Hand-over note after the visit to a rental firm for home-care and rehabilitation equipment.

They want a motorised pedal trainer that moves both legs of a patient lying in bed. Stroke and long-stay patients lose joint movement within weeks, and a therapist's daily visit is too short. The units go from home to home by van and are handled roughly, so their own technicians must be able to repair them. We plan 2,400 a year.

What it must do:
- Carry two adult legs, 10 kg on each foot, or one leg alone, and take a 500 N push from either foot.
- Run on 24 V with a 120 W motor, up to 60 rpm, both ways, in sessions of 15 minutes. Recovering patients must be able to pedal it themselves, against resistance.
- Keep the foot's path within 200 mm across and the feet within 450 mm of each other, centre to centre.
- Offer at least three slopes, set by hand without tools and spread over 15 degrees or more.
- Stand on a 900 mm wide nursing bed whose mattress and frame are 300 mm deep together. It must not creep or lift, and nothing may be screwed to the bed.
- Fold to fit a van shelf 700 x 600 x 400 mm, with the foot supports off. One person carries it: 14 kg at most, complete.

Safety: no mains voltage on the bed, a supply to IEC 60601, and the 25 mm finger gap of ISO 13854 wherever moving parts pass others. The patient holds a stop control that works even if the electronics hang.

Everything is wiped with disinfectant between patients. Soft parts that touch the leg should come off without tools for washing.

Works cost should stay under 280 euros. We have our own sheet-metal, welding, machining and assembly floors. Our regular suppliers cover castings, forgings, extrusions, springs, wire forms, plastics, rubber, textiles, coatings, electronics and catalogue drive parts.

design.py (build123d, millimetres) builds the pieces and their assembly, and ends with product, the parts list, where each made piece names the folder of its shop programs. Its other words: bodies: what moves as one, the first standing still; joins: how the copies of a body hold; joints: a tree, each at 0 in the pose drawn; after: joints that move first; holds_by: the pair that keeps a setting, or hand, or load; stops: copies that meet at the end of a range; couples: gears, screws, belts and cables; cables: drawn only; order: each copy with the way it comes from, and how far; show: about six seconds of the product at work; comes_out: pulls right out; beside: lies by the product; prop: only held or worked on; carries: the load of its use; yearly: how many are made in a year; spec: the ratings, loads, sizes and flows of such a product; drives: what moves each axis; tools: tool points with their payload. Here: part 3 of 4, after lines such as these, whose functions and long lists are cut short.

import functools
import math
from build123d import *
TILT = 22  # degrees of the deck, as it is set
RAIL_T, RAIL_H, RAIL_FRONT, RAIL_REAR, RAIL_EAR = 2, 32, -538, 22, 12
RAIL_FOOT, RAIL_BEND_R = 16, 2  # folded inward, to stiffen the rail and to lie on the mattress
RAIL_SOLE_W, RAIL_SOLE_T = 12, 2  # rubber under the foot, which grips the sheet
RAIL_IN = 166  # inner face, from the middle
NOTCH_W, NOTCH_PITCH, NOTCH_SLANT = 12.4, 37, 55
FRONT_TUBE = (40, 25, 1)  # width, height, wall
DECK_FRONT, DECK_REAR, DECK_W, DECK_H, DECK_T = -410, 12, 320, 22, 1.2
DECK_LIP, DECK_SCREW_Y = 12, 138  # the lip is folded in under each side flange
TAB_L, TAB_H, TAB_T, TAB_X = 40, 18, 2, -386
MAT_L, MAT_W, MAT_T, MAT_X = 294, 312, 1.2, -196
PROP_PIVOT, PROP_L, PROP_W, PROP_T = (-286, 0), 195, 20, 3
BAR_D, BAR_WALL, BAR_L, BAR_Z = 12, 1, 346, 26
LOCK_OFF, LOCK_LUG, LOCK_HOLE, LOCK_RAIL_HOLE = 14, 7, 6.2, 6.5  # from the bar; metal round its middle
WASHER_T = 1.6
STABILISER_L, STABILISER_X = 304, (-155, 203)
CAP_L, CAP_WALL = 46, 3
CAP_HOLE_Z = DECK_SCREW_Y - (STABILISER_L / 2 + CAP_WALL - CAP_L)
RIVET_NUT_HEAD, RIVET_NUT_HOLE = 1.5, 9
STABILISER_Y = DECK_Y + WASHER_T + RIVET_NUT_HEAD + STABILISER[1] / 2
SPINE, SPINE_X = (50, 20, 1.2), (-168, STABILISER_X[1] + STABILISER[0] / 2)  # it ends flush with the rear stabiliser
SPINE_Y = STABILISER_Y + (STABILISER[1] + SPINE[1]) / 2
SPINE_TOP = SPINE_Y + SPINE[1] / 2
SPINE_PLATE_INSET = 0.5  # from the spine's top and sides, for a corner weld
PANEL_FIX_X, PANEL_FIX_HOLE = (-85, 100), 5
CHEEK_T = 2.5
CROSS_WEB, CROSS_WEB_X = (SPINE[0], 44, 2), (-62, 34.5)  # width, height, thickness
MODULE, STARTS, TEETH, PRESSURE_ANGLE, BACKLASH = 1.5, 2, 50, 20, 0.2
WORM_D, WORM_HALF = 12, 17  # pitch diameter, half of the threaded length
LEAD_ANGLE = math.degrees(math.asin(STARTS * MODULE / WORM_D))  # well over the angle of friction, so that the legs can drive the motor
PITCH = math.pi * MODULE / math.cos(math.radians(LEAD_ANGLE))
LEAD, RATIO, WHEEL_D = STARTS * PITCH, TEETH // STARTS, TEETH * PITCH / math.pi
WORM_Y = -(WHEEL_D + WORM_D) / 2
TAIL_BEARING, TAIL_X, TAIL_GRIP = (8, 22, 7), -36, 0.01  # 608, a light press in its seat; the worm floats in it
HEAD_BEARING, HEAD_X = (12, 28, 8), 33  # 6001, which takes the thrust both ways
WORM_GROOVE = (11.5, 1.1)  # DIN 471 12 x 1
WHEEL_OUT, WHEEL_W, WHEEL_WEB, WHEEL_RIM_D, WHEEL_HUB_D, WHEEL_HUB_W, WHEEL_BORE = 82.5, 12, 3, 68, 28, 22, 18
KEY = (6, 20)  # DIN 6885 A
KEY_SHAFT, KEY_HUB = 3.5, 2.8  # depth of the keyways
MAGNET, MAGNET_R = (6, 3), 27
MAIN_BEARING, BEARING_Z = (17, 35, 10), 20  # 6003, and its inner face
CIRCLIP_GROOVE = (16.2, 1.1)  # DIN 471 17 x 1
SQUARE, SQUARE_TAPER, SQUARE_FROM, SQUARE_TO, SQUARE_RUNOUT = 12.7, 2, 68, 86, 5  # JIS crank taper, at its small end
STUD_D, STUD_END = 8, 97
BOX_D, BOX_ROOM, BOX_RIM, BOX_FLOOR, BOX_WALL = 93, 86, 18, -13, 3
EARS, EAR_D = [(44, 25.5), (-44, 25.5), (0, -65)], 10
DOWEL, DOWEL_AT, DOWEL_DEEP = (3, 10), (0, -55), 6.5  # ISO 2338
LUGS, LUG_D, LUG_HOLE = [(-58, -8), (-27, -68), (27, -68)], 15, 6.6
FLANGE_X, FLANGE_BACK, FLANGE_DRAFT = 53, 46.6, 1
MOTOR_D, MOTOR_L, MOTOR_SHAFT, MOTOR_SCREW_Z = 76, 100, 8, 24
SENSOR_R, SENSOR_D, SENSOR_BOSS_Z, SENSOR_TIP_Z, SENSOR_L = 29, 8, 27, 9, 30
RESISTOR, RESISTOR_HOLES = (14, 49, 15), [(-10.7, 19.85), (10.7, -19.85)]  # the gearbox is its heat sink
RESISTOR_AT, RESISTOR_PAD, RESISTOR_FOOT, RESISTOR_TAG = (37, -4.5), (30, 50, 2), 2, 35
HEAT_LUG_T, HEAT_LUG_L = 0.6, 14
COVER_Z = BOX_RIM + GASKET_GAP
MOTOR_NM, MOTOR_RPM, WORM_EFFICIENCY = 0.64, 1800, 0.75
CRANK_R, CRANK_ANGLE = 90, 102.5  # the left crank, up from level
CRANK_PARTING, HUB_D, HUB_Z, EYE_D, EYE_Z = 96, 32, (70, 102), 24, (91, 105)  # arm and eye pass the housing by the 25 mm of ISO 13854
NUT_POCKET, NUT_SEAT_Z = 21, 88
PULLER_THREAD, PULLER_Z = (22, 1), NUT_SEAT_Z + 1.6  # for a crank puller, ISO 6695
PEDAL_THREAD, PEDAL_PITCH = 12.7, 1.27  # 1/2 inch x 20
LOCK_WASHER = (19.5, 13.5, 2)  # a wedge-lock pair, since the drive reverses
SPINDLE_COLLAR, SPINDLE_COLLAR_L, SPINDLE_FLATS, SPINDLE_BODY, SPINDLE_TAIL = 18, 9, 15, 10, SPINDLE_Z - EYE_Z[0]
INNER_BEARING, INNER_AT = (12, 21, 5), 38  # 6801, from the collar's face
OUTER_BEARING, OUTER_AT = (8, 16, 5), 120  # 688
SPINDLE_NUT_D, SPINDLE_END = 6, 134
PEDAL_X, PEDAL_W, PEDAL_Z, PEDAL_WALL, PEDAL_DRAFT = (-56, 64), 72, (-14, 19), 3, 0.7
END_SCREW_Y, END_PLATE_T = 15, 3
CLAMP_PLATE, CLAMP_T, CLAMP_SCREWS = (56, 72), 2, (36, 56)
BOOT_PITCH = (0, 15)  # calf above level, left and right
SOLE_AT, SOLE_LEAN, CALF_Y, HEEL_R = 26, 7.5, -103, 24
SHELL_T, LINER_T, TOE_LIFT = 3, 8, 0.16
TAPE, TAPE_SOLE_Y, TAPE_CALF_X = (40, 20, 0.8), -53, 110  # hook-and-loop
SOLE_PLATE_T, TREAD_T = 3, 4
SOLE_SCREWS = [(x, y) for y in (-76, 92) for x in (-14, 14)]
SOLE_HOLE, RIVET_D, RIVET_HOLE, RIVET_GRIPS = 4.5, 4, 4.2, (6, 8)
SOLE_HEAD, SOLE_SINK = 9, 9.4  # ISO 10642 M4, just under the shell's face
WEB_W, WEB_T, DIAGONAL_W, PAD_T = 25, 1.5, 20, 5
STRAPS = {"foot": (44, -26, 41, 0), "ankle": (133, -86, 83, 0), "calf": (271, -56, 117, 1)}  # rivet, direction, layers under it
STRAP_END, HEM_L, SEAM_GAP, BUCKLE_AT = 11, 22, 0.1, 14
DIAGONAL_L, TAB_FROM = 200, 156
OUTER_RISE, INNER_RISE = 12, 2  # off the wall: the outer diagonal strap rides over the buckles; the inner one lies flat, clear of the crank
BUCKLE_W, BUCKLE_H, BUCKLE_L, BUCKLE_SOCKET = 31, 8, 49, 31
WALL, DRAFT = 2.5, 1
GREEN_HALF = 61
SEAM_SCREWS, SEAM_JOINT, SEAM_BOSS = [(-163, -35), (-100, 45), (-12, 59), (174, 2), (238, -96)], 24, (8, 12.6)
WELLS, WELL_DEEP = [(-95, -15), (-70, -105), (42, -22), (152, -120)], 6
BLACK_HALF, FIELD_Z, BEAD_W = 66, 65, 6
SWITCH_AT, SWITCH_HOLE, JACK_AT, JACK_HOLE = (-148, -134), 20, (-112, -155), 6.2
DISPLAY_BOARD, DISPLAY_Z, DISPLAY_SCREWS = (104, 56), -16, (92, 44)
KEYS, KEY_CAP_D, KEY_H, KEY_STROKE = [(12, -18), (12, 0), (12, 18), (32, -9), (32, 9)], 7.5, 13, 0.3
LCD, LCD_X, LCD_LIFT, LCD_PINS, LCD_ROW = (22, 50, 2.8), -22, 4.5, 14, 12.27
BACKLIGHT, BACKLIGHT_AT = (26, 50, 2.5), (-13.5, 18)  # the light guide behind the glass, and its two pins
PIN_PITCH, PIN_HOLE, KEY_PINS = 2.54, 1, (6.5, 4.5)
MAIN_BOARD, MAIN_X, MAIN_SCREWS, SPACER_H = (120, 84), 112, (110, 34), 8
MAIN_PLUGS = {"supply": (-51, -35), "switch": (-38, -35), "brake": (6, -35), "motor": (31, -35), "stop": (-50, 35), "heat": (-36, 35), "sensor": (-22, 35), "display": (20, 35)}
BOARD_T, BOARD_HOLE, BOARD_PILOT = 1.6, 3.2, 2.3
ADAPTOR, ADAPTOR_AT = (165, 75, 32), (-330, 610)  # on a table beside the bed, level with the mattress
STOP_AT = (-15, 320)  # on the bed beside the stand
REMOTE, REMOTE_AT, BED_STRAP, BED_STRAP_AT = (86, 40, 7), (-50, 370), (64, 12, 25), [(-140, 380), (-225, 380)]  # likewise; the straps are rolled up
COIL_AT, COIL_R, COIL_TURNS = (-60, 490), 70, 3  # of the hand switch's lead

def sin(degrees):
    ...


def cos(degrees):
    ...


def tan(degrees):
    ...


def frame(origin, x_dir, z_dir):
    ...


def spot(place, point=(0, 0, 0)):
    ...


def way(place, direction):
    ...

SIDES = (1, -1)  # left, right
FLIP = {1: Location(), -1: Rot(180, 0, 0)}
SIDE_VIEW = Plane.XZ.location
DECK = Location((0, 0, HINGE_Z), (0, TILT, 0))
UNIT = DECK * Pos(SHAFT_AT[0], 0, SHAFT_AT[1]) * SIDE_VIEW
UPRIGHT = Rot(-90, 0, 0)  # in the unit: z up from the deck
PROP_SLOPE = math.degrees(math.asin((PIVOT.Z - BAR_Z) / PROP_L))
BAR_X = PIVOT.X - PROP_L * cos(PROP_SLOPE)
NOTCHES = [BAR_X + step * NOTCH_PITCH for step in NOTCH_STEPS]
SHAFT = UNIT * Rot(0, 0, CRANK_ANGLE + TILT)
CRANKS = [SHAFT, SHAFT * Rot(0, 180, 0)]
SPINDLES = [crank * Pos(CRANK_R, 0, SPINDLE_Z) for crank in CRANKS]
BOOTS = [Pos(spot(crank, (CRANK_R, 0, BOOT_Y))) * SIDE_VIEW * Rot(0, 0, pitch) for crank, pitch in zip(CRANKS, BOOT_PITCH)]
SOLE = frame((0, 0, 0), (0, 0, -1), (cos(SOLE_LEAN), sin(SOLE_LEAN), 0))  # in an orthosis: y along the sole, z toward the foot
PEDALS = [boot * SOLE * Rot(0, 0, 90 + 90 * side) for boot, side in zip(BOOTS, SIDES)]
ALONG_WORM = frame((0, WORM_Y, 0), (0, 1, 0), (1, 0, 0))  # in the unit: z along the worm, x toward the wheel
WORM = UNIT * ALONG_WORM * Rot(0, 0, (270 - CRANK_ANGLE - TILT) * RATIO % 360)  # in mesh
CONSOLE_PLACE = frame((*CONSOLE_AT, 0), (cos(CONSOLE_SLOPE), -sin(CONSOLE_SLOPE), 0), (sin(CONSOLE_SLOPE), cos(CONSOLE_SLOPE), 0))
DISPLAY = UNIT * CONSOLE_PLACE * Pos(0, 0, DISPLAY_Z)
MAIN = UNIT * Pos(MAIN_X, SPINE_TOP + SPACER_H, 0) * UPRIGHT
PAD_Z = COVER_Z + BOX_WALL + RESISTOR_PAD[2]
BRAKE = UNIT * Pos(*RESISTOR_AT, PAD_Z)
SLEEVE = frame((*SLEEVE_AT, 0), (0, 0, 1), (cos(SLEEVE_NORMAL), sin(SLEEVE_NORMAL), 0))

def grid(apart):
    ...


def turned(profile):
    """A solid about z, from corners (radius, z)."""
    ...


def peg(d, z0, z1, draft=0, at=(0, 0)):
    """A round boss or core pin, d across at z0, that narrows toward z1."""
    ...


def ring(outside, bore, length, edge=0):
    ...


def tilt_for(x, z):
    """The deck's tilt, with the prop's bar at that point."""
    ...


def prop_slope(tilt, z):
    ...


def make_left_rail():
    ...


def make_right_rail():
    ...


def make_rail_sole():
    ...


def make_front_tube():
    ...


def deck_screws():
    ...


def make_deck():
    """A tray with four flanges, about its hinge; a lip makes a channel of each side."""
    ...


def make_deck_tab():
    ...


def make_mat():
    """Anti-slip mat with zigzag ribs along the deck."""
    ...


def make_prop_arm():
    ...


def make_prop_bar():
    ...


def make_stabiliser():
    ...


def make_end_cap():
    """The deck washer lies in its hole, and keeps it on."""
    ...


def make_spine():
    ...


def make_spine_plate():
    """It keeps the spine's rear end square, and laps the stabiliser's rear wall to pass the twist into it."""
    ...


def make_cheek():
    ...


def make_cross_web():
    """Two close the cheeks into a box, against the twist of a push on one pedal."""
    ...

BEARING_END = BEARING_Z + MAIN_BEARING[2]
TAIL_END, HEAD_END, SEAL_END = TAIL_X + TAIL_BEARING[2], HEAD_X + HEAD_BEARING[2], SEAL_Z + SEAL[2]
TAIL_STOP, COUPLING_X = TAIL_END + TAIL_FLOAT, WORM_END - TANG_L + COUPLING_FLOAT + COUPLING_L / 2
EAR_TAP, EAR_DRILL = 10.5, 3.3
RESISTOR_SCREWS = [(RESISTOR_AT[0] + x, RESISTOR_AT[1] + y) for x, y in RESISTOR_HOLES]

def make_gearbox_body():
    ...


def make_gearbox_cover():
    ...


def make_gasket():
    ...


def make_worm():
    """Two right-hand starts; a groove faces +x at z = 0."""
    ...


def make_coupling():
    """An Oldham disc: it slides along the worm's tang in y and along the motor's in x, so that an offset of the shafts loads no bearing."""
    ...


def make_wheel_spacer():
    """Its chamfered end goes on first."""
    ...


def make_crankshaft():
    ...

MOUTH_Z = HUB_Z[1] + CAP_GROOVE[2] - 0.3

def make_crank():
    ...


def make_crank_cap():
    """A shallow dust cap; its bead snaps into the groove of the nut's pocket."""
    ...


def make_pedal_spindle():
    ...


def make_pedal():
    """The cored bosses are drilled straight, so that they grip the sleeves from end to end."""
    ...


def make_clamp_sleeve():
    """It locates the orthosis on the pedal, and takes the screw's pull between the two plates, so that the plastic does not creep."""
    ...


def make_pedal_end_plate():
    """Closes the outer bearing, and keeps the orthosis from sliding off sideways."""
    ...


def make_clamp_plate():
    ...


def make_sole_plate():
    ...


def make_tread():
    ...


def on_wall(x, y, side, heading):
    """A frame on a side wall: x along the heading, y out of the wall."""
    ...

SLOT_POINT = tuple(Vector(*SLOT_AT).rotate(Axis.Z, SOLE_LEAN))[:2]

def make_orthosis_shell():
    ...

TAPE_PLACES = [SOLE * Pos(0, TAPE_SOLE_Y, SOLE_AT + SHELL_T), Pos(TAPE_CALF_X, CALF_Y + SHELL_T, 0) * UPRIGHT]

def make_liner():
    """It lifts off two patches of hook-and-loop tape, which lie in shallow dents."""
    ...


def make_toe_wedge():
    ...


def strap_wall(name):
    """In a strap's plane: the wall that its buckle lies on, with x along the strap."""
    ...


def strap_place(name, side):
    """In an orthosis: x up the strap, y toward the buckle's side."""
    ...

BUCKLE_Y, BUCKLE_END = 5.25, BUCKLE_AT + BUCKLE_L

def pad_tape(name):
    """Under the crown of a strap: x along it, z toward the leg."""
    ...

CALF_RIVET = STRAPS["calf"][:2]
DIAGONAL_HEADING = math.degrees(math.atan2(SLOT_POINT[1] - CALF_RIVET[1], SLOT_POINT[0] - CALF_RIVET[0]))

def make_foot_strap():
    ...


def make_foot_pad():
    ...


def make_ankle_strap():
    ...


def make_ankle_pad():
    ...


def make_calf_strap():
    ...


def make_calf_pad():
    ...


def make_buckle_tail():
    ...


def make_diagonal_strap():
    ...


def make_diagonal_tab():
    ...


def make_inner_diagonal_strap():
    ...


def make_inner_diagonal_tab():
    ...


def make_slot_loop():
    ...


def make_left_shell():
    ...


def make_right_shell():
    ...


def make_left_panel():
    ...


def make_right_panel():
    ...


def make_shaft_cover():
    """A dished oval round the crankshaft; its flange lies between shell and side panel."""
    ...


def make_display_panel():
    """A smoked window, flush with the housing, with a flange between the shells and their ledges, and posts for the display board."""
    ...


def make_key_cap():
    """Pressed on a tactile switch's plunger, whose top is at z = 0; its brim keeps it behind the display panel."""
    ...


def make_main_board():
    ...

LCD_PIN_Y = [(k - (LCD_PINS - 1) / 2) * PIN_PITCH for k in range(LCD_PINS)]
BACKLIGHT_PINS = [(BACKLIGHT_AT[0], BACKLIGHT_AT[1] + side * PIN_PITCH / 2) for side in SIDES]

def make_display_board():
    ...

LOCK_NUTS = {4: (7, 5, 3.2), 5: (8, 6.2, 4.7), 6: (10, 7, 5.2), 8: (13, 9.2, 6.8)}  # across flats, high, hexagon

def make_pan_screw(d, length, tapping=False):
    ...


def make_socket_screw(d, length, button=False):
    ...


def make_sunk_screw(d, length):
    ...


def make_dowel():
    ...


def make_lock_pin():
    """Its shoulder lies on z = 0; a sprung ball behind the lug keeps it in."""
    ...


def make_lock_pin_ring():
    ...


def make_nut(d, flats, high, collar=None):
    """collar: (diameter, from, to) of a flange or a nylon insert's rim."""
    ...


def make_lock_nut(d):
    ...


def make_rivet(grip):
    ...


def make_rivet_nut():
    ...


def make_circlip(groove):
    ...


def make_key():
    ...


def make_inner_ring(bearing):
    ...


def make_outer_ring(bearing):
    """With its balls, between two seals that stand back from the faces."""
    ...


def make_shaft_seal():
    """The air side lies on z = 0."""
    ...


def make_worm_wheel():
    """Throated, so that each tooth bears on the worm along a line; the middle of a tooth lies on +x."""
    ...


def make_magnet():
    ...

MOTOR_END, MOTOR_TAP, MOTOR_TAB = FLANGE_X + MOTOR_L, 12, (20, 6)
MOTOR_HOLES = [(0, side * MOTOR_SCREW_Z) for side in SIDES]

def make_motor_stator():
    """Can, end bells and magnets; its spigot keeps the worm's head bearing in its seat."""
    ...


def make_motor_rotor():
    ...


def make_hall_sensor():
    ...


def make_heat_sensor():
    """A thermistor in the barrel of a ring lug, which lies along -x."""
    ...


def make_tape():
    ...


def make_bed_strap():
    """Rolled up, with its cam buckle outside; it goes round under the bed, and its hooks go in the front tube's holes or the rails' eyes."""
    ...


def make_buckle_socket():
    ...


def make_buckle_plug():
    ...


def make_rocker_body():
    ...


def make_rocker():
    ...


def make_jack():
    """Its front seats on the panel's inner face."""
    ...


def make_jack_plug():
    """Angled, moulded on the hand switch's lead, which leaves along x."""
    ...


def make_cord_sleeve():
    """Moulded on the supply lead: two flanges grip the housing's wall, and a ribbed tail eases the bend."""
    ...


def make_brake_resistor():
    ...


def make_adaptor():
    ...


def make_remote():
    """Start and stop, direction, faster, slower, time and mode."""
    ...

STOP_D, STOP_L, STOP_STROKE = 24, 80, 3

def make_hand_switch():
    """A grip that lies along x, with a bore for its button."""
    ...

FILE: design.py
def make_hand_button():
    with BuildPart() as button:
        add(Rot(0, 90, 0) * turned([(0, STOP_L - 8), (8, STOP_L - 8), (8, STOP_L + 4), (5, STOP_L + 6), (0, STOP_L + 6.5)]))
    return button.part


def make_lcd():
    """The glass on its row of pins; the board's top is z = 0."""
    with BuildPart() as lcd:
        with Locations((0, 0, LCD_LIFT + LCD[2] / 2)):
            Box(*LCD)
        for y in LCD_PIN_Y:
            with Locations((LCD_ROW, y, LCD_LIFT - 3)):
                Box(0.6, 0.6, 8)
            with Locations((LCD_ROW - 0.7, y, LCD_LIFT + 0.7)):
                Box(2, 0.6, 0.6)
    return lcd.part


def make_backlight():
    """An edge-lit light guide on two pins, in the glass's frame; the glass lies on it."""
    with BuildPart() as guide:
        with Locations((LCD[0] / 2, 0, LCD_LIFT)):
            Box(*BACKLIGHT, align=(Align.MAX, Align.CENTER, Align.MAX))
        with Locations(*BACKLIGHT_PINS):
            Box(0.6, 0.6, 6)
    return guide.part


def make_key_switch():
    with BuildPart() as body:
        Box(6, 6, 3.5, align=(Align.CENTER, Align.CENTER, Align.MIN))
        add(peg(3.7, 2.2 - KEY_STROKE, 3.5), mode=Mode.SUBTRACT)
        with Locations(*[(x, y, -1.1) for x, y in grid(KEY_PINS)]):
            Box(0.6, 0.7, 4.8)
    return body.part


def make_key_plunger():
    with BuildPart() as plunger:
        add(peg(3.5, 2.2, KEY_H))
    return plunger.part


# ---------------------------------------------------------------- where the small things stand
def beside(side, inner, thick):
    """For a plate that lies on z = 0: on the left or right, with its inner face that far from the middle."""
    return Pos(0, 0, inner if side > 0 else -inner - thick)


def facing(side, z, at=(0, 0)):
    """At a height z, with its own z to the left or right."""
    return Pos(*at, z) * FLIP[side]


HINGE = DECK * SIDE_VIEW
PROP = Pos(BAR_X, 0, BAR_Z) * SIDE_VIEW * Rot(0, 0, PROP_SLOPE) * Pos(PROP_L, 0, 0) * Rot(0, 0, 180)
PROP_IN, FLANGE_IN, PIVOT_PLAY = DECK_W / 2 + WASHER_T, DECK_W / 2 - DECK_T, 0.1
LOCK = PROP * Pos(PROP_L, LOCK_OFF, RAIL_IN + RAIL_T)
BARS = [UNIT * Pos(x, STABILISER_Y, 0) for x in STABILISER_X]
DECK_BOLTS = [DECK * Pos(*at, DECK_H / 2) for at in deck_screws()]
CHEEK_OUT = SPINE[0] / 2 + CHEEK_T
MOTOR, MOTOR_SEAT = UNIT * ALONG_WORM, FLANGE_BACK + (MOTOR_SCREW_Z - 3) * tan(FLANGE_DRAFT)
SENSOR = UNIT * Pos(0, SENSOR_R, SENSOR_TIP_Z)
COVER_SCREWS = [UNIT * Pos(*at, COVER_Z + BOX_WALL + HEAT_LUG_T * (at == EARS[0])) for at in EARS]
HEAT = UNIT * Pos(*EARS[0], COVER_Z + BOX_WALL)
SOLES = [boot * SOLE for boot in BOOTS]
END_PLATES = [pedal * frame((PEDAL_X[1], 0, 0), (0, 0, 1), (1, 0, 0)) for pedal in PEDALS]
STRAP_AT = {name: [boot * strap_place(name, side) for boot, side in zip(BOOTS, SIDES)] for name in STRAPS}
TAILS = [STRAP_AT[name][k] * strap_wall(name) for k in (0, 1) for name in STRAPS]
BUCKLES = [tail * frame((BUCKLE_AT + BUCKLE_SOCKET, BUCKLE_Y - BUCKLE_H / 2, 0), (1, 0, 0), (0, 1, 0)) for tail in TAILS]
BOOT_WALLS = [(boot, wall) for boot, side in zip(BOOTS, SIDES) for wall in (side, -side)]  # of each orthosis: outer, inner
DIAGONALS = [boot * on_wall(*CALF_RIVET, wall, DIAGONAL_HEADING) for boot, wall in BOOT_WALLS]
LOOPS = [boot * on_wall(*SLOT_POINT, wall, SOLE_LEAN) for boot, wall in BOOT_WALLS]
RIVETS = [[boot * on_wall(x, y, side, 0) * Pos(0, grip - SHELL_T, 0) * UPRIGHT for boot in BOOTS
           for x, y, _, under in STRAPS.values() for side in SIDES if under == layers] for layers, grip in enumerate(RIVET_GRIPS)]
LINER_TAPES = [boot * place for boot in BOOTS for place in TAPE_PLACES]
STRAP_TAPES = [place * Pos((TAB_FROM + DIAGONAL_L) / 2, rise + WEB_T, 0) * UPRIGHT for place, rise in zip(DIAGONALS, 2 * (OUTER_RISE, INNER_RISE))]
PAD_TAPES = [STRAP_AT[name][k] * pad_tape(name) for k in (0, 1) for name in STRAPS]
ROCKER = UNIT * facing(-1, -FIELD_Z, SWITCH_AT)
JACK = UNIT * facing(-1, WALL - FIELD_Z, JACK_AT)
PLUG = JACK * Pos(0, 0, 4.5) * Rot(0, 0, 15)
HAND_SWITCH = Location((*STOP_AT, STOP_D / 2), (0, 0, 180))

if __name__ == "__main__":
    tab, arm, stabiliser, cap, cheek = make_deck_tab(), make_prop_arm(), make_stabiliser(), make_end_cap(), make_cheek()
    crank, crank_cap, spindle, pedal, end_plate = make_crank(), make_crank_cap(), make_pedal_spindle(), make_pedal(), make_pedal_end_plate()
    clamp, sole, tread, shell, liner, wedge = make_clamp_plate(), make_sole_plate(), make_tread(), make_orthosis_shell(), make_liner(), make_toe_wedge()
    foot_strap, ankle_strap, calf_strap = make_foot_strap(), make_ankle_strap(), make_calf_strap()
    foot_pad, ankle_pad, calf_pad = make_foot_pad(), make_ankle_pad(), make_calf_pad()
    tail, diagonal, diagonal_tab, loop = make_buckle_tail(), make_diagonal_strap(), make_diagonal_tab(), make_slot_loop()
    inner_diagonal, inner_tab, clamp_sleeve, bed_strap = make_inner_diagonal_strap(), make_inner_diagonal_tab(), make_clamp_sleeve(), make_bed_strap()
    cross_web, shaft_cover, key_cap, key_switch, plunger = make_cross_web(), make_shaft_cover(), make_key_cap(), make_key_switch(), make_key_plunger()
    socket, plug, seal, circlip = make_buckle_socket(), make_buckle_plug(), make_shaft_seal(), make_circlip(CIRCLIP_GROOVE)
    rail_sole, tape, resistor_screw, spine_screw = make_rail_sole(), make_tape(), make_pan_screw(3, 6), make_pan_screw(4.2, 70, True)
    main_inner, near_inner, far_inner = (make_inner_ring(size) for size in (MAIN_BEARING, INNER_BEARING, OUTER_BEARING))
    main_outer, near_outer, far_outer = (make_outer_ring(size) for size in (MAIN_BEARING, INNER_BEARING, OUTER_BEARING))
    hinge_screw, prop_screw, cover_screw = make_pan_screw(8, 20), make_pan_screw(8, 16), make_pan_screw(4, 12)
    clamp_screw, sole_screw, end_screw = make_pan_screw(5, 45), make_sunk_screw(4, 16), make_pan_screw(4.8, 16, True)
    seam_screw, small_screw, board_screw = make_pan_screw(4.2, 16, True), make_pan_screw(2.9, 9.5, True), make_pan_screw(2.9, 16, True)
    deck_screw = make_socket_screw(6, 20, True)
    lug_bolt, motor_screw = make_socket_screw(6, 65), make_socket_screw(5, 16)
    m4_nut, m5_nut, m6_nut, m8_nut = (make_lock_nut(d) for d in LOCK_NUTS)
    flange_nut, lock_washer, rivet_nut = make_nut(8, 13, 8, (17.9, 0, 1.8)), ring(*LOCK_WASHER), make_rivet_nut()
    hinge_spacer, prop_washer, deck_washer, board_spacer = ring(16, 8.4, RAIL_IN - DECK_W / 2), ring(16, 8.4, WASHER_T), ring(12, 6.4, WASHER_T), ring(6, 3.2, SPACER_H)
    rivet, long_rivet = (make_rivet(grip) for grip in RIVET_GRIPS)
    assembly = Compound(children=[
        SIDE_VIEW * Pos(0, 0, RAIL_IN) * make_left_rail(),  # Left rail-1
        SIDE_VIEW * Pos(0, 0, -RAIL_IN) * make_right_rail(),  # Right rail-1
        *[Pos((RAIL_FRONT + RAIL_REAR) / 2, -side * (RAIL_IN + RAIL_T - RAIL_FOOT + RAIL_SOLE_W / 2), 0) * rail_sole for side in SIDES],  # Rail sole
        Location((RAIL_FRONT + FRONT_TUBE[0] / 2, 0, RAIL_H - FRONT_TUBE[1] / 2), (0, 0, 90)) * make_front_tube(),  # Front tube-1
        *[HINGE * facing(side, side * DECK_W / 2) * hinge_spacer for side in SIDES],  # Hinge spacer
        *[HINGE * facing(side, side * (RAIL_IN + RAIL_T)) * hinge_screw for side in SIDES],  # Hinge screw
        *[HINGE * facing(-side, side * (FLANGE_IN - PIVOT_PLAY)) * m8_nut for side in SIDES],  # Hinge nut
        DECK * make_deck(),  # Deck-1
        *[DECK * Pos(TAB_X, 0, DECK_H / 2) * SIDE_VIEW * beside(side, STABILISER_L / 2 + CAP_WALL + 1, TAB_T) * tab for side in SIDES],  # Deck tab
        DECK * Pos(MAT_X, 0, DECK_H / 2) * make_mat(),  # Mat-1
        *[PROP * beside(side, PROP_IN, PROP_T) * arm for side in SIDES],  # Prop arm
        PROP * Pos(PROP_L, 0, -BAR_L / 2) * make_prop_bar(),  # Prop bar-1
        *[PROP * facing(side, side * DECK_W / 2) * prop_washer for side in SIDES],  # Prop washer
        *[PROP * facing(side, side * (PROP_IN + PROP_T + PIVOT_PLAY)) * prop_screw for side in SIDES],  # Prop screw
        *[PROP * facing(-side, side * FLANGE_IN) * m8_nut for side in SIDES],  # Prop nut
        LOCK * make_lock_pin(),  # Lock pin-1
        LOCK * make_lock_pin_ring(),  # Lock pin ring-1

        *[bar * UPRIGHT * Rot(0, 0, 90) * stabiliser for bar in BARS],  # Stabiliser
        *[bar * Rot(0, 90 - 90 * side, 0) * Pos(0, 0, DECK_SCREW_Y - CAP_HOLE_Z) * cap for bar in BARS for side in SIDES],  # End cap
        *[bolt * facing(-1, WASHER_T + RIVET_NUT_HEAD) * rivet_nut for bolt in DECK_BOLTS],  # Rivet nut
        *[bolt * deck_washer for bolt in DECK_BOLTS],  # Deck washer
        *[bolt * facing(-1, -DECK_T) * deck_screw for bolt in DECK_BOLTS],  # Deck screw
        UNIT * Pos(0, SPINE_Y, 0) * UPRIGHT * make_spine(),  # Spine-1
        UNIT * Location((SPINE_X[1], SPINE_TOP - SPINE_PLATE_INSET, 0), (0, 90, 0)) * make_spine_plate(),  # Spine plate-1
        *[UNIT * beside(side, SPINE[0] / 2, CHEEK_T) * cheek for side in SIDES],  # Cheek
        *[UNIT * Location((x, SPINE_TOP, 0), (0, 90, 0)) * cross_web for x in CROSS_WEB_X],  # Cross web
        UNIT * make_gearbox_body(),  # Gearbox body-1
        UNIT * Pos(0, 0, BOX_RIM) * make_gasket(),  # Gasket-1
        UNIT * make_gearbox_cover(),  # Gearbox cover-1
        UNIT * Pos(*DOWEL_AT, BOX_RIM - DOWEL_DEEP) * make_dowel(),  # Dowel-1
        HEAT * make_heat_sensor(),  # Heat sensor-1
        *[place * cover_screw for place in COVER_SCREWS],  # Cover screw
        *[UNIT * Pos(*at, CHEEK_OUT) * lug_bolt for at in LUGS],  # Lug bolt
        *[UNIT * facing(-1, -CHEEK_OUT, at) * m6_nut for at in LUGS],  # Lug nut
        WORM * make_worm(),  # Worm-1
        WORM * Pos(0, 0, TAIL_X) * make_inner_ring(TAIL_BEARING),  # Tail bearing inner-1
        WORM * Pos(0, 0, TAIL_X) * make_outer_ring(TAIL_BEARING),  # Tail bearing outer-1
        WORM * Pos(0, 0, HEAD_X) * make_inner_ring(HEAD_BEARING),  # Head bearing inner-1
        WORM * Pos(0, 0, HEAD_X) * make_outer_ring(HEAD_BEARING),  # Head bearing outer-1
        WORM * Pos(0, 0, HEAD_END) * make_circlip(WORM_GROOVE),  # Worm circlip-1
        WORM * Pos(0, 0, COUPLING_X) * make_coupling(),  # Coupling-1
        MOTOR * make_motor_stator(),  # Motor stator-1
        WORM * Rot(0, 0, 90) * make_motor_rotor(),  # Motor rotor-1
        *[MOTOR * facing(-1, MOTOR_SEAT, at) * motor_screw for at in MOTOR_HOLES],  # Motor screw
        SENSOR * make_hall_sensor(),  # Hall sensor-1
        UNIT * Pos(0, SENSOR_R, SENSOR_BOSS_Z) * make_nut(SENSOR_D, 13, 4),  # Sensor nut-1
        SHAFT * make_crankshaft(),  # Crankshaft-1
        SHAFT * Location((WHEEL_BORE / 2 - KEY_SHAFT, 0, 0), (0, 90, 0)) * make_key(),  # Key-1
        SHAFT * make_worm_wheel(),  # Worm wheel-1
        SHAFT * Pos(MAGNET_R, 0, WHEEL_WEB / 2) * make_magnet(),  # Magnet-1
        SHAFT * facing(-1, BEARING_Z) * make_wheel_spacer(),  # Wheel spacer-1
        *[end * Pos(0, 0, BEARING_Z) * main_inner for end in CRANKS],  # Main bearing inner
        *[end * Pos(0, 0, BEARING_Z) * main_outer for end in CRANKS],  # Main bearing outer
        *[end * Pos(0, 0, BEARING_END) * circlip for end in CRANKS],  # Circlip
        *[end * facing(-1, SEAL_END) * seal for end in CRANKS],  # Shaft seal
        *[end * crank for end in CRANKS],  # Crank
        *[end * Pos(0, 0, NUT_SEAT_Z) * flange_nut for end in CRANKS],  # Crank nut
        *[end * Pos(0, 0, HUB_Z[1]) * crank_cap for end in CRANKS],  # Crank cap
        *[axle * spindle for axle in SPINDLES],  # Pedal spindle
        *[axle * FLIP[-1] * lock_washer for axle in SPINDLES],  # Lock washer
        *[axle * Pos(0, 0, INNER_AT) * near_inner for axle in SPINDLES],  # Near bearing inner
        *[axle * Pos(0, 0, INNER_AT) * near_outer for axle in SPINDLES],  # Near bearing outer
        *[axle * Pos(0, 0, OUTER_AT) * far_inner for axle in SPINDLES],  # Far bearing inner
        *[axle * Pos(0, 0, OUTER_AT) * far_outer for axle in SPINDLES],  # Far bearing outer
        *[axle * Pos(0, 0, OUTER_AT + OUTER_BEARING[2]) * m6_nut for axle in SPINDLES],  # Spindle nut
        *[place * pedal for place in PEDALS],  # Pedal
        *[place * Pos(*at, PEDAL_Z[0]) * clamp_sleeve for place in SOLES for at in grid(CLAMP_SCREWS)],  # Clamp sleeve
        *[place * end_plate for place in END_PLATES],  # Pedal end plate
        *[place * Pos(0, side * END_SCREW_Y, END_PLATE_T) * end_screw for place in END_PLATES for side in SIDES],  # End screw
        *[place * Pos(0, 0, PEDAL_Z[0] - CLAMP_T) * clamp for place in SOLES],  # Clamp plate
        *[place * facing(-1, PEDAL_Z[0] - CLAMP_T, at) * clamp_screw for place in SOLES for at in grid(CLAMP_SCREWS)],  # Clamp screw
        *[place * Pos(*at, PEDAL_Z[1] + SOLE_PLATE_T) * m5_nut for place in SOLES for at in grid(CLAMP_SCREWS)],  # Clamp nut
        *[place * Pos(0, 0, PEDAL_Z[1]) * sole for place in SOLES],  # Sole plate
        *[place * Pos(0, 0, SOLE_AT - TREAD_T) * tread for place in SOLES],  # Tread
        *[place * Pos(*at, SOLE_AT + SHELL_T - (SOLE_SINK - SOLE_HEAD) / 2) * sole_screw for place in SOLES for at in SOLE_SCREWS],  # Sole screw
        *[place * facing(-1, PEDAL_Z[1], at) * m4_nut for place in SOLES for at in SOLE_SCREWS],  # Sole nut
        *[boot * shell for boot in BOOTS],  # Orthosis shell
        *[boot * liner for boot in BOOTS],  # Liner
        *[place * Pos(0, 0, SOLE_AT + SHELL_T) * wedge for place in SOLES],  # Toe wedge
        *[place * foot_strap for place in STRAP_AT["foot"]],  # Foot strap
        *[place * ankle_strap for place in STRAP_AT["ankle"]],  # Ankle strap
        *[place * calf_strap for place in STRAP_AT["calf"]],  # Calf strap
        *[place * foot_pad for place in STRAP_AT["foot"]],  # Foot pad
        *[place * ankle_pad for place in STRAP_AT["ankle"]],  # Ankle pad
        *[place * calf_pad for place in STRAP_AT["calf"]],  # Calf pad
        *[place * tail for place in TAILS],  # Buckle tail
        *[place * socket for place in BUCKLES],  # Buckle socket
        *[place * plug for place in BUCKLES],  # Buckle plug
        *[place * diagonal for place in DIAGONALS[::2]],  # Diagonal strap
        *[place * diagonal_tab for place in DIAGONALS[::2]],  # Diagonal tab
        *[place * inner_diagonal for place in DIAGONALS[1::2]],  # Inner diagonal strap
        *[place * inner_tab for place in DIAGONALS[1::2]],  # Inner diagonal tab
        *[place * loop for place in LOOPS],  # Slot loop
        *[place * tape for place in LINER_TAPES],  # Shell hook tape
        *[place * Pos(0, 0, TAPE[2]) * tape for place in LINER_TAPES],  # Liner loop tape
        *[place * tape for place in STRAP_TAPES],  # Strap loop tape
        *[place * Pos(0, 0, TAPE[2]) * tape for place in STRAP_TAPES],  # Tab hook tape
        *[place * tape for place in PAD_TAPES],  # Pad hook tape
        *[place * Pos(0, 0, TAPE[2]) * tape for place in PAD_TAPES],  # Pad loop tape
        *[place * rivet for place in RIVETS[0]],  # Rivet
        *[place * long_rivet for place in RIVETS[1]],  # Long rivet
        UNIT * make_left_shell(),  # Left shell-1
        UNIT * make_right_shell(),  # Right shell-1
        UNIT * make_left_panel(),  # Left panel-1
        UNIT * make_right_panel(),  # Right panel-1
        *[UNIT * FLIP[side] * shaft_cover for side in SIDES],  # Shaft cover
        *[UNIT * facing(-side, side * (GREEN_HALF - WELL_DEEP - WALL), at) * small_screw for side in SIDES for at in WELLS],  # Panel screw
        *[UNIT * facing(-1, SEAM_JOINT - 3, at) * seam_screw for at in SEAM_SCREWS],  # Seam screw
        *[UNIT * facing(-1, -SPINE[0] / 2 - 3, (x, SPINE_Y)) * spine_screw for x in PANEL_FIX_X],  # Spine screw
        UNIT * CONSOLE_PLACE * make_display_panel(),  # Display panel-1
        DISPLAY * Pos(0, 0, -BOARD_T) * make_display_board(),  # Display board-1
        *[DISPLAY * facing(-1, -BOARD_T, at) * small_screw for at in grid(DISPLAY_SCREWS)],  # Display screw
        DISPLAY * Pos(LCD_X, 0, 0) * make_backlight(),  # Backlight-1
        DISPLAY * Pos(LCD_X, 0, 0) * make_lcd(),  # LCD-1
        *[DISPLAY * Pos(*at) * key_switch for at in KEYS],  # Key switch
        *[DISPLAY * Pos(*at) * plunger for at in KEYS],  # Key plunger
        *[DISPLAY * Pos(*at, KEY_H) * key_cap for at in KEYS],  # Key cap
        MAIN * make_main_board(),  # Main board-1
        *[MAIN * Pos(*at, -SPACER_H) * board_spacer for at in grid(MAIN_SCREWS)],  # Board spacer
        *[MAIN * Pos(*at, BOARD_T) * board_screw for at in grid(MAIN_SCREWS)],  # Board screw
        BRAKE * make_brake_resistor(),  # Brake resistor-1
        *[BRAKE * Pos(*at, RESISTOR_FOOT) * resistor_screw for at in RESISTOR_HOLES],  # Resistor screw
        ROCKER * make_rocker_body(),  # Main switch-1
        ROCKER * make_rocker(),  # Main switch rocker-1
        JACK * make_jack(),  # Stop socket-1
        JACK * Pos(0, 0, WALL) * make_nut(6, 8, 1.8),  # Stop socket nut-1
        PLUG * make_jack_plug(),  # Stop plug-1
        HAND_SWITCH * make_hand_switch(),  # Hand switch-1
        HAND_SWITCH * make_hand_button(),  # Hand switch button-1
        UNIT * SLEEVE * make_cord_sleeve(),  # Cord sleeve-1
        Pos(*ADAPTOR_AT, 0) * make_adaptor(),  # Adaptor-1
        Pos(*REMOTE_AT, 0) * make_remote(),  # Remote-1
        *[Pos(*at, 0) * bed_strap for at in BED_STRAP_AT],  # Bed strap
    ])


# ---------------------------------------------------------------- the product
def at(place, point=(0, 0, 0)):
    return [round(v, 3) for v in spot(place, point)]


def toward(place, direction):
    return [round(v, 6) for v in way(place, direction)]


def copies(name, count, first=1):
    return [f"{name}-{k}" for k in range(first, first + count)]


def share(name, count, k):
    """The copies of a piece that belong to the k-th of several like groups."""
    return copies(name, count, k * count + 1)


def made(name, material, finish, **more):
    return {name: {"folder": name.lower().replace(" ", "_"), "material": material, "finish": finish, **more}}


def bought(names, sold_as, **more):
    return {name: {"bought": sold_as, **more} for name in names.split(", ")}


def thread(male, d, pitch, z0, z1, xy=(0, 0)):
    return {"male": male, "d": d, "pitch": pitch, "from": [*xy, z0], "to": [*xy, z1]}


def put(names, place=None, direction=(0, 0, 1), travel=60, **more):
    step = {"put": names.split(", ") if isinstance(names, str) else names}
    return step if place is None else {**step, "from": toward(place, direction), "travel": travel, **more}


def group(name, *steps):
    return {"group": name, "steps": list(steps)}


def cable(d, finish, *runs):
    """Each run is (body, place, points)."""
    return {"d": d, "finish": finish, "through": [[body, at(place, point)] for body, place, points in runs for point in points]}


def terminal(name, pole=0, lift=0):
    x, y = MAIN_PLUGS[name]
    return (x + 2.5 * pole, y, BOARD_T + 9 + lift)


WORLD, LEFT, RIGHT, UP, DOWN, REAR, AHEAD = Location(), (0, 0, 1), (0, 0, -1), (0, 1, 0), (0, -1, 0), (1, 0, 0), (-1, 0, 0)
OUT, IN = LEFT, RIGHT  # along a screw's, a crank's or a pedal's own z
STEEL, STRONG_STEEL, BLACK_PAINT, BLACK_PLASTIC, WEBBING = "mild steel S235", "structural steel S355", "black paint", "black plastic", "black fabric"
HANDS = ("left", "right")
STRAP_NAMES = [name.capitalize() for name in STRAPS]
DIAGONAL_NAMES = ("Diagonal", "Inner diagonal")
RIVET_COPIES = {"Rivet": 4, "Long rivet": 2}  # in each orthosis
RIVET_PLACES = dict(zip(RIVET_COPIES, RIVETS))
MOTOR_NAME = "brushed permanent-magnet DC motor 76ZY, 24 V, 120 W, 1800 rpm, 0.64 N m, tang shaft, with thermal cut-out"
# No stock wheel mates with this worm: a gear cutter plunges it with a hob that is a copy of the worm, and rolls each one against a master worm.
WHEEL_NAME = (f"worm wheel, hobbed to order, throated: {TEETH} teeth, normal module {MODULE}, axial pitch {PITCH:.3f}, pitch diameter {WHEEL_D:.2f}, outside {WHEEL_OUT}, face {WHEEL_W}; "
              f"for a right-hand ZA worm to DIN 3975 of {STARTS} starts, pitch diameter {WORM_D}, lead angle {LEAD_ANGLE:.2f} deg, axial pressure angle {PRESSURE_ANGLE} deg; "
              f"centre distance {-WORM_Y:.2f} +-0.03, backlash {BACKLASH}; centrifugally cast bronze CuSn12Ni2, bore {WHEEL_BORE} H7 with keyway {KEY[0]} JS9")
LOCK_NAME = "detent pin 6 x 10 with ring and lanyard, stainless"
LINER_TAPE_NAME, STRAP_TAPE_NAME = "hook-and-loop tape 20 x 40, self-adhesive, black", "hook-and-loop tape 20 x 40, sew-on, black"
TAPES = ("Shell hook tape", "Liner loop tape", "Strap loop tape", "Tab hook tape")
BUCKLE_NAME = "side-release buckle 25 mm, acetal, black"
ROCKER_NAME, JACK_NAME = "snap-in main switch with a round rocker, 20 mm hole, on-off, 10 A", "audio jack socket 3.5 mm, mono, panel"
KEY_NAME, STOP_NAME = "tactile switch 6 x 6 x 13, through-hole, 3.5 N", "hand-held stop button, latching, normally closed, 30 V 1 A, with 220 ohm line resistor and 2 m lead"
RATED = MOTOR_NM * RATIO * WORM_EFFICIENCY


def pedal_body(k):
    counts = {"Near bearing outer": 1, "Far bearing outer": 1, "Pedal": 1, "Pedal end plate": 1, "End screw": 2, "Clamp plate": 1, "Clamp screw": 4, "Clamp nut": 4,
              "Sole plate": 1, "Tread": 1, "Sole screw": 4, "Sole nut": 4, "Orthosis shell": 1, "Liner": 1, "Toe wedge": 1, "Buckle tail": 3, "Buckle socket": 3,
              "Buckle plug": 3, "Diagonal strap": 1, "Diagonal tab": 1, "Inner diagonal strap": 1, "Inner diagonal tab": 1, "Slot loop": 2, "Clamp sleeve": 4, "Pad hook tape": 3, "Pad loop tape": 3, **dict.fromkeys(TAPES, 2), **RIVET_COPIES,
              **{f"{name} {part}": 1 for name in STRAP_NAMES for part in ("strap", "pad")}}
    return [copy for name, count in counts.items() for copy in share(name, count, k)]


def pedal_joins(k):
    n, shell = k + 1, f"Orthosis shell-{k + 1}"
    joins = [[f"Near bearing outer-{n}", f"Pedal-{n}", "press"], [f"Far bearing outer-{n}", f"Pedal-{n}", "press"], [f"Near bearing inner-{n}", f"Pedal spindle-{n}", "press"],
             [f"Main bearing inner-{n}", "Crankshaft-1", "press"], [f"Crank cap-{n}", f"Crank-{n}", "snap"], [f"Toe wedge-{n}", shell, "glue"]]
    for j, name in enumerate(STRAP_NAMES, 3 * k + 1):
        joins += [[f"Pad hook tape-{j}", f"{name} strap-{n}", "sew"], [f"Pad loop tape-{j}", f"{name} pad-{n}", "sew"], [f"Buckle tail-{j}", f"Buckle socket-{j}", "sew"], [f"{name} strap-{n}", f"Buckle plug-{j}", "tie"]]  # wound through its ladder lock
    for j, name in enumerate(DIAGONAL_NAMES, 2 * k + 1):
        joins += [[f"{name} tab-{n}", f"Slot loop-{j}", "sew"], [f"Strap loop tape-{j}", f"{name} strap-{n}", "sew"], [f"Tab hook tape-{j}", f"{name} tab-{n}", "sew"],
                  [f"Shell hook tape-{j}", shell, "glue"], [f"Liner loop tape-{j}", f"Liner-{n}", "glue"]]
    return joins + [[sleeve, f"Pedal-{n}", "press"] for sleeve in share("Clamp sleeve", 4, k)]


def pedal_steps(k):
    n, axle, sole = k + 1, SPINDLES[k], SOLES[k]
    threaded = lambda names: [{"put": [name], "in_place": "threaded"} for name in names]
    boot = group(f"{HANDS[k]} orthosis", put(f"Orthosis shell-{n}"),
                 group(f"{HANDS[k]} sole", put(f"Sole plate-{n}"), put(f"Tread-{n}", sole, OUT, 10)),
                 put(f"@{HANDS[k]} sole", sole, IN, 20), put(share("Sole screw", 4, k), sole, OUT, 25), put(share("Sole nut", 4, k), sole, IN, 15),
                 *threaded([*share("Slot loop", 2, k), *[f"{name} strap-{n}" for name in DIAGONAL_NAMES], *share("Buckle tail", 3, k)]),
                 *[put([f"Buckle socket-{j + 1}", f"Buckle plug-{j + 1}"], BUCKLES[j], OUT, 20) for j in range(3 * k, 3 * k + 3)],
                 *threaded([f"{name} strap-{n}" for name in STRAP_NAMES]),
                 *[put(f"{name}-{j + 1}", RIVET_PLACES[name][j], OUT, 20) for name, count in RIVET_COPIES.items() for j in range(k * count, (k + 1) * count)],
                 *[put(f"Strap loop tape-{j + 1}, Tab hook tape-{j + 1}", STRAP_TAPES[j], OUT, 10) for j in (2 * k, 2 * k + 1)], *threaded([f"{name} tab-{n}" for name in DIAGONAL_NAMES]))
    # No press goes through the balls: a tube pushes the near bearing on to the spindle by its inner ring, and a wider one into the pedal by its outer ring.
    spindle = group(f"{HANDS[k]} spindle", put(f"Pedal spindle-{n}"), put(f"Near bearing inner-{n}, Near bearing outer-{n}", axle, OUT, 100))
    pedal = group(f"{HANDS[k]} pedal", put(f"Pedal-{n}"), put(share("Clamp sleeve", 4, k), sole, IN, 40), spindle, put(f"@{HANDS[k]} spindle", axle, IN, 100),
                  put(f"Far bearing inner-{n}, Far bearing outer-{n}", axle, OUT, 45), put(f"Spindle nut-{n}", axle, OUT, 40),
                  put(f"Pedal end plate-{n}", axle, OUT, 15), put(share("End screw", 2, k), axle, OUT, 20), put(f"Lock washer-{n}", axle, IN, 20))
    return [put(f"Crank-{n}", axle, OUT, 35), put(f"Crank nut-{n}", axle, OUT, 20), put(f"Crank cap-{n}", axle, OUT, 10), pedal, put(f"@{HANDS[k]} pedal", axle, OUT, 30),
            boot, put(f"@{HANDS[k]} orthosis", sole, OUT, 40), put(f"Clamp plate-{n}", sole, IN, 20), put(share("Clamp screw", 4, k), sole, IN, 50),
            put(share("Clamp nut", 4, k), sole, OUT, 12), put(f"Toe wedge-{n}", sole, OUT, 25),
            *[put(f"Shell hook tape-{j + 1}, Liner loop tape-{j + 1}", LINER_TAPES[j], OUT, 15) for j in (2 * k, 2 * k + 1)], put(f"Liner-{n}", BOOTS[k], (1, 1, 0), 300),
            *[put(f"Pad hook tape-{j + 1}, Pad loop tape-{j + 1}", PAD_TAPES[j], OUT, 10) for j in range(3 * k, 3 * k + 3)],  # sewn to strap and pad beforehand
            *threaded([f"{name} pad-{n}" for name in STRAP_NAMES])]


def half_steps(k):
    name, out, inward = HANDS[k].capitalize(), (0, 0, SIDES[k]), (0, 0, -SIDES[k])
    return [put(f"{name} shell-1"), put(f"Shaft cover-{k + 1}", UNIT, out, 15), put(f"{name} panel-1", UNIT, out, 80), put(share("Panel screw", len(WELLS), k), UNIT, inward, 20)]


# The gearbox is packed with grease. Cover, motor and deck screws go in with thread locker, which also seals the threads of Hall sensor and brake resistor.
# The motor is turned on its spigot until its tang drops into the coupling. The brake resistor is bedded in thermal paste.
DRIVE = group(
    "drive", put("Gearbox body-1"), put("Shaft seal-2", UNIT, LEFT, 70), put("Tail bearing inner-1, Tail bearing outer-1", UNIT, REAR, 95), put("Dowel-1", UNIT, LEFT, 15),
    group("shaft", put("Crankshaft-1"), put("Key-1", SHAFT, REAR, 15), put("Worm wheel-1", UNIT, LEFT, 115), put("Magnet-1", UNIT, LEFT, 15), put("Wheel spacer-1", UNIT, LEFT, 95),
          *[step for n, end in enumerate(CRANKS, 1) for step in (put(f"Main bearing inner-{n}, Main bearing outer-{n}", end, OUT, 85), put(f"Circlip-{n}", end, OUT, 75))]),
    put("@shaft", UNIT, LEFT, 125),
    group("worm", put("Worm-1"), put("Head bearing inner-1, Head bearing outer-1", UNIT, REAR, 25), put("Worm circlip-1", UNIT, REAR, 15)),
    put("@worm", UNIT, REAR, 95, lead=round(LEAD, 3), at=at(WORM)), put("Coupling-1", UNIT, REAR, 20),
    put("Motor stator-1, Motor rotor-1", UNIT, REAR, 30), put(copies("Motor screw", 2), UNIT, AHEAD, 18),
    group("cover", put("Gearbox cover-1"), put("Shaft seal-1", UNIT, RIGHT, 30), put("Brake resistor-1", UNIT, LEFT, 25), put(copies("Resistor screw", 2), UNIT, LEFT, 25)),
    put("Gasket-1", UNIT, LEFT, 85), put("@cover", UNIT, LEFT, 90), put("Heat sensor-1", UNIT, UP, 20), put(copies("Cover screw", 3), UNIT, LEFT, 20),
    put("Hall sensor-1", UNIT, LEFT, 40), put("Sensor nut-1", UNIT, LEFT, 20))
DISPLAY_GROUP = group(
    "display", put("Display panel-1"),
    group("keys", put("Display board-1"), put("Backlight-1", DISPLAY, OUT, 15), put("LCD-1", DISPLAY, OUT, 15),
          *[put(f"Key switch-{n}, Key plunger-{n}", DISPLAY, OUT, 15) for n in range(1, len(KEYS) + 1)],
          put(copies("Key cap", len(KEYS)), DISPLAY, OUT, 10)),
    put("@keys", DISPLAY, IN, 40), put(copies("Display screw", 4), DISPLAY, IN, 15))
UNIT_GROUP = group(
    "unit", put("Spine-1"), put("Cheek-1", UNIT, LEFT, 20), put("Cheek-2", UNIT, RIGHT, 20), put(copies("Cross web", 2), UNIT, UP, 170),
    put(copies("Stabiliser", 2), UNIT, DOWN, 20), put("Spine plate-1", UNIT, REAR, 20), put(copies("Rivet nut", 4), UNIT, DOWN, 20),
    put(copies("Board spacer", 4), UNIT, UP, 15), put("Main board-1", UNIT, UP, 20), put(copies("Board screw", 4), UNIT, UP, 25),
    DRIVE, put("@drive", UNIT, UP, 100), put(copies("Lug bolt", 3), UNIT, LEFT, 70), put(copies("Lug nut", 3), UNIT, RIGHT, 15),
    group("left half", *half_steps(0), DISPLAY_GROUP, put("@display", UNIT, RIGHT, 60), put("Cord sleeve-1", UNIT, RIGHT, 15)), put("@left half", UNIT, LEFT, 220),
    group("right half", *half_steps(1), put("Main switch-1, Main switch rocker-1", UNIT, RIGHT, 30), put("Stop socket-1", UNIT, LEFT, 15), put("Stop socket nut-1", UNIT, RIGHT, 10)),
    put("@right half", UNIT, RIGHT, 180), put(copies("Seam screw", len(SEAM_SCREWS)), UNIT, RIGHT, 90), put(copies("Spine screw", 2), UNIT, RIGHT, 115),
    put("End cap-1, End cap-3", UNIT, LEFT, 50), put("End cap-2, End cap-4", UNIT, RIGHT, 50), put(copies("Deck washer", 4), UNIT, DOWN, 10))
DECK_GROUP = group(
    "deck", put("Deck-1"), put(copies("Deck tab", 2), UNIT, UP, 10), put("Mat-1", UNIT, UP, 25),
    UNIT_GROUP, put("@unit", UNIT, UP, 40), put(copies("Deck screw", 4), UNIT, DOWN, 35), put("Prop washer-1", UNIT, LEFT, 10), put("Prop washer-2", UNIT, RIGHT, 10),
    group("prop", put("Prop bar-1"), put("Prop arm-1", UNIT, LEFT, 20), put("Prop arm-2", UNIT, RIGHT, 20)), put("@prop", UNIT, DOWN, 40),
    put("Prop screw-1", UNIT, LEFT, 25), put("Prop screw-2", UNIT, RIGHT, 25), put("Prop nut-1", UNIT, RIGHT, 15), put("Prop nut-2", UNIT, LEFT, 15))

CRANK_BODY = ["Crankshaft-1", "Key-1", "Worm wheel-1", "Magnet-1", "Wheel spacer-1"] + [
    copy for name in ("Main bearing inner", "Circlip", "Crank", "Crank nut", "Crank cap", "Pedal spindle", "Lock washer", "Near bearing inner", "Far bearing inner", "Spindle nut") for copy in copies(name, 2)]
DECK_BODY = [copy for name, count in {
    "Deck": 1, "Deck tab": 2, "Mat": 1, "Prop washer": 2, "Prop screw": 2, "Prop nut": 2, "Stabiliser": 2, "End cap": 4, "Rivet nut": 4, "Deck washer": 4, "Deck screw": 4,
    "Spine": 1, "Spine plate": 1, "Cheek": 2, "Cross web": 2, "Gearbox body": 1, "Gasket": 1, "Gearbox cover": 1, "Dowel": 1, "Heat sensor": 1, "Cover screw": 3, "Lug bolt": 3, "Lug nut": 3,
    "Tail bearing outer": 1, "Head bearing outer": 1, "Motor stator": 1, "Motor screw": 2, "Hall sensor": 1, "Sensor nut": 1, "Main bearing outer": 2, "Shaft seal": 2,
    "Left shell": 1, "Right shell": 1, "Left panel": 1, "Right panel": 1, "Shaft cover": 2, "Panel screw": 2 * len(WELLS), "Seam screw": len(SEAM_SCREWS), "Spine screw": 2,
    "Display panel": 1, "Display board": 1, "Display screw": 4, "LCD": 1, "Backlight": 1, "Key switch": len(KEYS), "Main board": 1,
    "Board spacer": 4, "Board screw": 4, "Brake resistor": 1, "Resistor screw": 2, "Main switch": 1, "Stop socket": 1, "Stop socket nut": 1, "Stop plug": 1, "Cord sleeve": 1}.items() for copy in copies(name, count)]


def turning(strokes, tilt=0):
    """After that many half turns. The legs guide the orthoses: each calf lies level at the top, and rises toward the knee at the bottom."""
    degrees, rock = -180 * strokes, strokes % 2 * (BOOT_PITCH[1] - BOOT_PITCH[0])
    return {"crank": degrees, "left pedal": round(tilt - degrees + rock, 2), "right pedal": round(tilt - degrees - rock, 2)}


def setting(notch, lift=0):
    """Tilt and prop with the bar that far up the slope of a notch."""
    z = BAR_Z + lift * sin(NOTCH_SLANT) + 0.2 * bool(lift)
    tilt = tilt_for(NOTCHES[notch] + lift * cos(NOTCH_SLANT), z)
    return {"tilt": round(tilt - TILT, 2), "prop": round(PROP_SLOPE - prop_slope(tilt, z) - tilt + TILT, 2)}


def coil(middle=COIL_AT, r=COIL_R, start=0, steps=8 * COIL_TURNS + 4, d=3):
    """The slack of a lead, wound up on the bed: the hand switch's, unless told otherwise."""
    return [(middle[0] + r * cos(start + 45 * k), middle[1] + r * sin(start + 45 * k), d / 2 + 0.5 + (d + 0.2) / 8 * k) for k in range(steps + 1)]


product = {
    "name": "Lower limb rehabilitation trainer for the bed",
    "yearly": 2400,
    "pieces": {
        **made("Left rail", STRONG_STEEL, BLACK_PAINT), **made("Right rail", STRONG_STEEL, BLACK_PAINT), **made("Front tube", STEEL, BLACK_PAINT),
        **made("Rail sole", "rubber EPDM", "black rubber"),
        **made("Deck", STRONG_STEEL, BLACK_PAINT), **made("Deck tab", STEEL, BLACK_PAINT), **made("Mat", "rubber EPDM", "black rubber"),
        **made("Prop arm", STEEL, BLACK_PAINT), **made("Prop bar", STEEL, BLACK_PAINT),
        **made("Stabiliser", STEEL, BLACK_PAINT), **made("End cap", "PVC", BLACK_PLASTIC), **made("Spine", STEEL, BLACK_PAINT), **made("Cheek", STRONG_STEEL, BLACK_PAINT),
        **made("Cross web", STRONG_STEEL, BLACK_PAINT), **made("Spine plate", STEEL, BLACK_PAINT),
        **made("Gearbox body", "aluminium A380", "cast aluminium", threads=[thread(False, 4, 0.7, BOX_RIM, BOX_RIM - EAR_TAP, xy) for xy in EARS]),
        **made("Gearbox cover", "aluminium A380", "cast aluminium", threads=[thread(False, SENSOR_D, 1, SENSOR_BOSS_Z, COVER_Z, (0, SENSOR_R)),
                                                                             *[thread(False, 3, 0.5, PAD_Z, COVER_Z, xy) for xy in RESISTOR_SCREWS]]),
        **made("Gasket", "rubber NBR", "black rubber"), **made("Worm", "case-hardening steel 16MnCr5", "polished steel"),
        **made("Wheel spacer", "free-cutting steel 11SMnPb30", "steel"), **made("Coupling", "phosphor bronze", "bronze"),
        **made("Crankshaft", "alloy steel 42CrMo4", "blackened steel", threads=[thread(True, STUD_D, 1.25, side * STUD_END, side * (SQUARE_TO + 2)) for side in SIDES]),
        **made("Crank", "steel C45", BLACK_PAINT, threads=[thread(False, PEDAL_THREAD, PEDAL_PITCH, *EYE_Z, (CRANK_R, 0)), thread(False, *PULLER_THREAD, MOUTH_Z, PULLER_Z)]),
        **made("Crank cap", "TPE", BLACK_PLASTIC),
        **made("Pedal spindle", "alloy steel 42CrMo4", "blackened steel", threads=[thread(True, PEDAL_THREAD, PEDAL_PITCH, -SPINDLE_TAIL, -2),
                                                                                  thread(True, SPINDLE_NUT_D, 1, SPINDLE_END, OUTER_AT + OUTER_BEARING[2] + 1.2)]),
        **made("Pedal", "PP", BLACK_PLASTIC), **made("Pedal end plate", "PP", BLACK_PLASTIC), **made("Clamp sleeve", "aluminium 6061-T6", "aluminium"),
        **made("Clamp plate", "aluminium 5052-H32", BLACK_PAINT), **made("Sole plate", "aluminium 5052-H32", BLACK_PAINT), **made("Tread", "rubber EPDM", "black rubber"),
        **made("Orthosis shell", "ABS", "#85878a plastic"), **made("Liner", "foam", "black foam"), **made("Toe wedge", "foam", "black foam"),
        **{key: value for name in STRAP_NAMES for key, value in {**made(f"{name} strap", "fabric", "#3c3c3c fabric"), **made(f"{name} pad", "foam", "black foam")}.items()},
        **made("Buckle tail", "fabric", WEBBING), **made("Diagonal strap", "fabric", WEBBING), **made("Diagonal tab", "fabric", WEBBING), **made("Slot loop", "fabric", WEBBING),
        **made("Inner diagonal strap", "fabric", WEBBING), **made("Inner diagonal tab", "fabric", WEBBING),
        **made("Left shell", "ABS", "#b4dc5a plastic"), **made("Right shell", "ABS", "#b4dc5a plastic"),
        **made("Left panel", "ABS", "glossy black plastic"), **made("Right panel", "ABS", "glossy black plastic"), **made("Shaft cover", "ABS", BLACK_PLASTIC),
        **made("Display panel", "PC", "smoked grey plastic"), **made("Key cap", "ABS", "grey plastic"),
        **made("Main board", "FR4", "green"), **made("Display board", "FR4", "green"),
        **bought("Hinge screw", "ISO7045 M8x20"), **bought("Prop screw", "ISO7045 M8x16"), **bought("Hinge nut, Prop nut", "ISO7040 M8"), **bought("Prop washer", "NYLON M8"),
        **bought("Lock pin", LOCK_NAME, material="stainless steel", finish="stainless steel", grams=6), **bought("Lock pin ring", LOCK_NAME, material="stainless steel", finish="stainless steel", grams=1),
        **bought("Bed strap", "lashing strap 25 mm x 2.5 m with cam buckle and two hooks, polyester", material="fabric", finish=WEBBING, grams=100),
        **bought("Hinge spacer", "round spacer M8 x 6, bore 8.4, outside 16, nylon", material="nylon", finish=BLACK_PLASTIC, grams=1),
        **bought("Rivet nut", "blind rivet nut M6, flat head, sheet 0.5-3, steel", material="steel", finish="zinc steel", grams=4.3, threads=[thread(False, 6, 1, -7.5, -14)]),
        **bought("Deck washer", "ISO7089 M6"), **bought("Deck screw", "ISO7380 M6x20"),
        **bought("Crank nut", "serrated flange nut M8, class 8, zinc plated, DIN 6923", material="steel", finish="zinc steel", grams=7.9, threads=[thread(False, 8, 1.25, 0, 8)]),

        **bought("Cover screw", "ISO7045 M4x12"), **bought("Lug bolt", "ISO4762 M6x65"), **bought("Lug nut, Spindle nut", "ISO7040 M6"), **bought("Motor screw", "ISO4762 M5x16"),
        **bought("Dowel", "ISO2338 3x10"), **bought("Resistor screw", "ISO7045 M3x6"),
        **bought("Worm wheel", WHEEL_NAME, material="bronze", finish="bronze", grams=290),
        **bought("Tail bearing inner, Tail bearing outer", "BEARING 608"), **bought("Head bearing inner, Head bearing outer", "BEARING 6001"),
        **bought("Main bearing inner, Main bearing outer", "BEARING 6003"), **bought("Near bearing inner, Near bearing outer", "BEARING 6801"),
        **bought("Far bearing inner, Far bearing outer", "BEARING 688"),
        **bought("Motor stator", MOTOR_NAME, material="steel", finish=BLACK_PAINT, grams=950, threads=[thread(False, 5, 0.8, FLANGE_X, FLANGE_X + MOTOR_TAP, xy) for xy in MOTOR_HOLES]),
        **bought("Motor rotor", MOTOR_NAME, material="steel", finish="steel", grams=500),
        **bought("Hall sensor", "Hall sensor M8 x 1, 5 to 24 V, open collector, with lead and plug", material="brass", finish="nickel", grams=12, threads=[thread(True, SENSOR_D, 1, 0, SENSOR_L - 3)]),
        **bought("Heat sensor", "NTC thermistor 10 k in an M4 ring lug, with lead and plug", material="brass", finish="nickel", grams=0.9),
        **bought("Sensor nut", "ISO4035 M8x1"), **bought("Magnet", "MAGNET 6x3"),
        **bought("Key", "parallel key DIN6885 A 6 x 6 x 20, steel C45", material="steel", finish="steel", grams=5.3),
        **bought("Circlip", "shaft circlip DIN 471 17 x 1, groove 16.2 x 1.1", material="spring steel", finish="blackened steel", grams=0.8, flexible=True),
        **bought("Worm circlip", "shaft circlip DIN 471 12 x 1, groove 11.5 x 1.1", material="spring steel", finish="blackened steel", grams=0.5, flexible=True),
        **bought("Shaft seal", "rotary shaft seal 17 x 30 x 7, type A, nbr", material="rubber", finish="black rubber", grams=7.4),
        **bought("Lock washer", "wedge-lock washer pair 1/2 inch, 13.5 x 19.5 x 2, zinc flake", material="steel", finish="zinc steel", grams=2.4),
        **bought("End screw", "TAPPING 4.8x16", finish="zinc steel"), **bought("Clamp screw", "ISO7045 M5x45"), **bought("Clamp nut", "ISO7040 M5"),
        **bought("Sole screw", "ISO10642 M4x16"), **bought("Sole nut", "ISO10511 M4"),
        **{name: {"bought": f"RIVET {RIVET_D}x{grip}"} for name, grip in zip(RIVET_COPIES, RIVET_GRIPS)},
        **bought("Buckle socket", BUCKLE_NAME, material="pom", finish=BLACK_PLASTIC, grams=3.2), **bought("Buckle plug", BUCKLE_NAME, material="pom", finish=BLACK_PLASTIC, grams=2.8),
        **bought("Shell hook tape, Liner loop tape", LINER_TAPE_NAME, material="nylon", finish=WEBBING, grams=0.4),
        **bought("Strap loop tape, Tab hook tape, Pad hook tape, Pad loop tape", STRAP_TAPE_NAME, material="nylon", finish=WEBBING, grams=0.3),
        **bought("Panel screw, Display screw", "TAPPING 2.9x9.5"), **bought("Seam screw", "TAPPING 4.2x16"), **bought("Spine screw", "TAPPING 4.2x70"), **bought("Board screw", "TAPPING 2.9x16"),
        **bought("Board spacer", "round spacer M3 x 8, bore 3.2, outside 6, nylon", material="nylon", finish="white plastic", grams=0.2),
        **bought("Brake resistor", "wirewound resistor 8.2 ohm, 50 W, in an aluminium case", material="aluminium", finish="anodised aluminium", grams=32),
        **bought("LCD", "LCD for time, speed, distance, count and calories, 50 x 22, 14 pins, 5 V, transmissive, bright digits on black", material="glass", finish="grey glass", grams=7.5),
        **bought("Backlight", "LED backlight 50 x 26 x 2.5, edge-lit, white, 3 V 20 mA, 800 cd/m2, two pins", material="acrylic", finish="white plastic", grams=4),
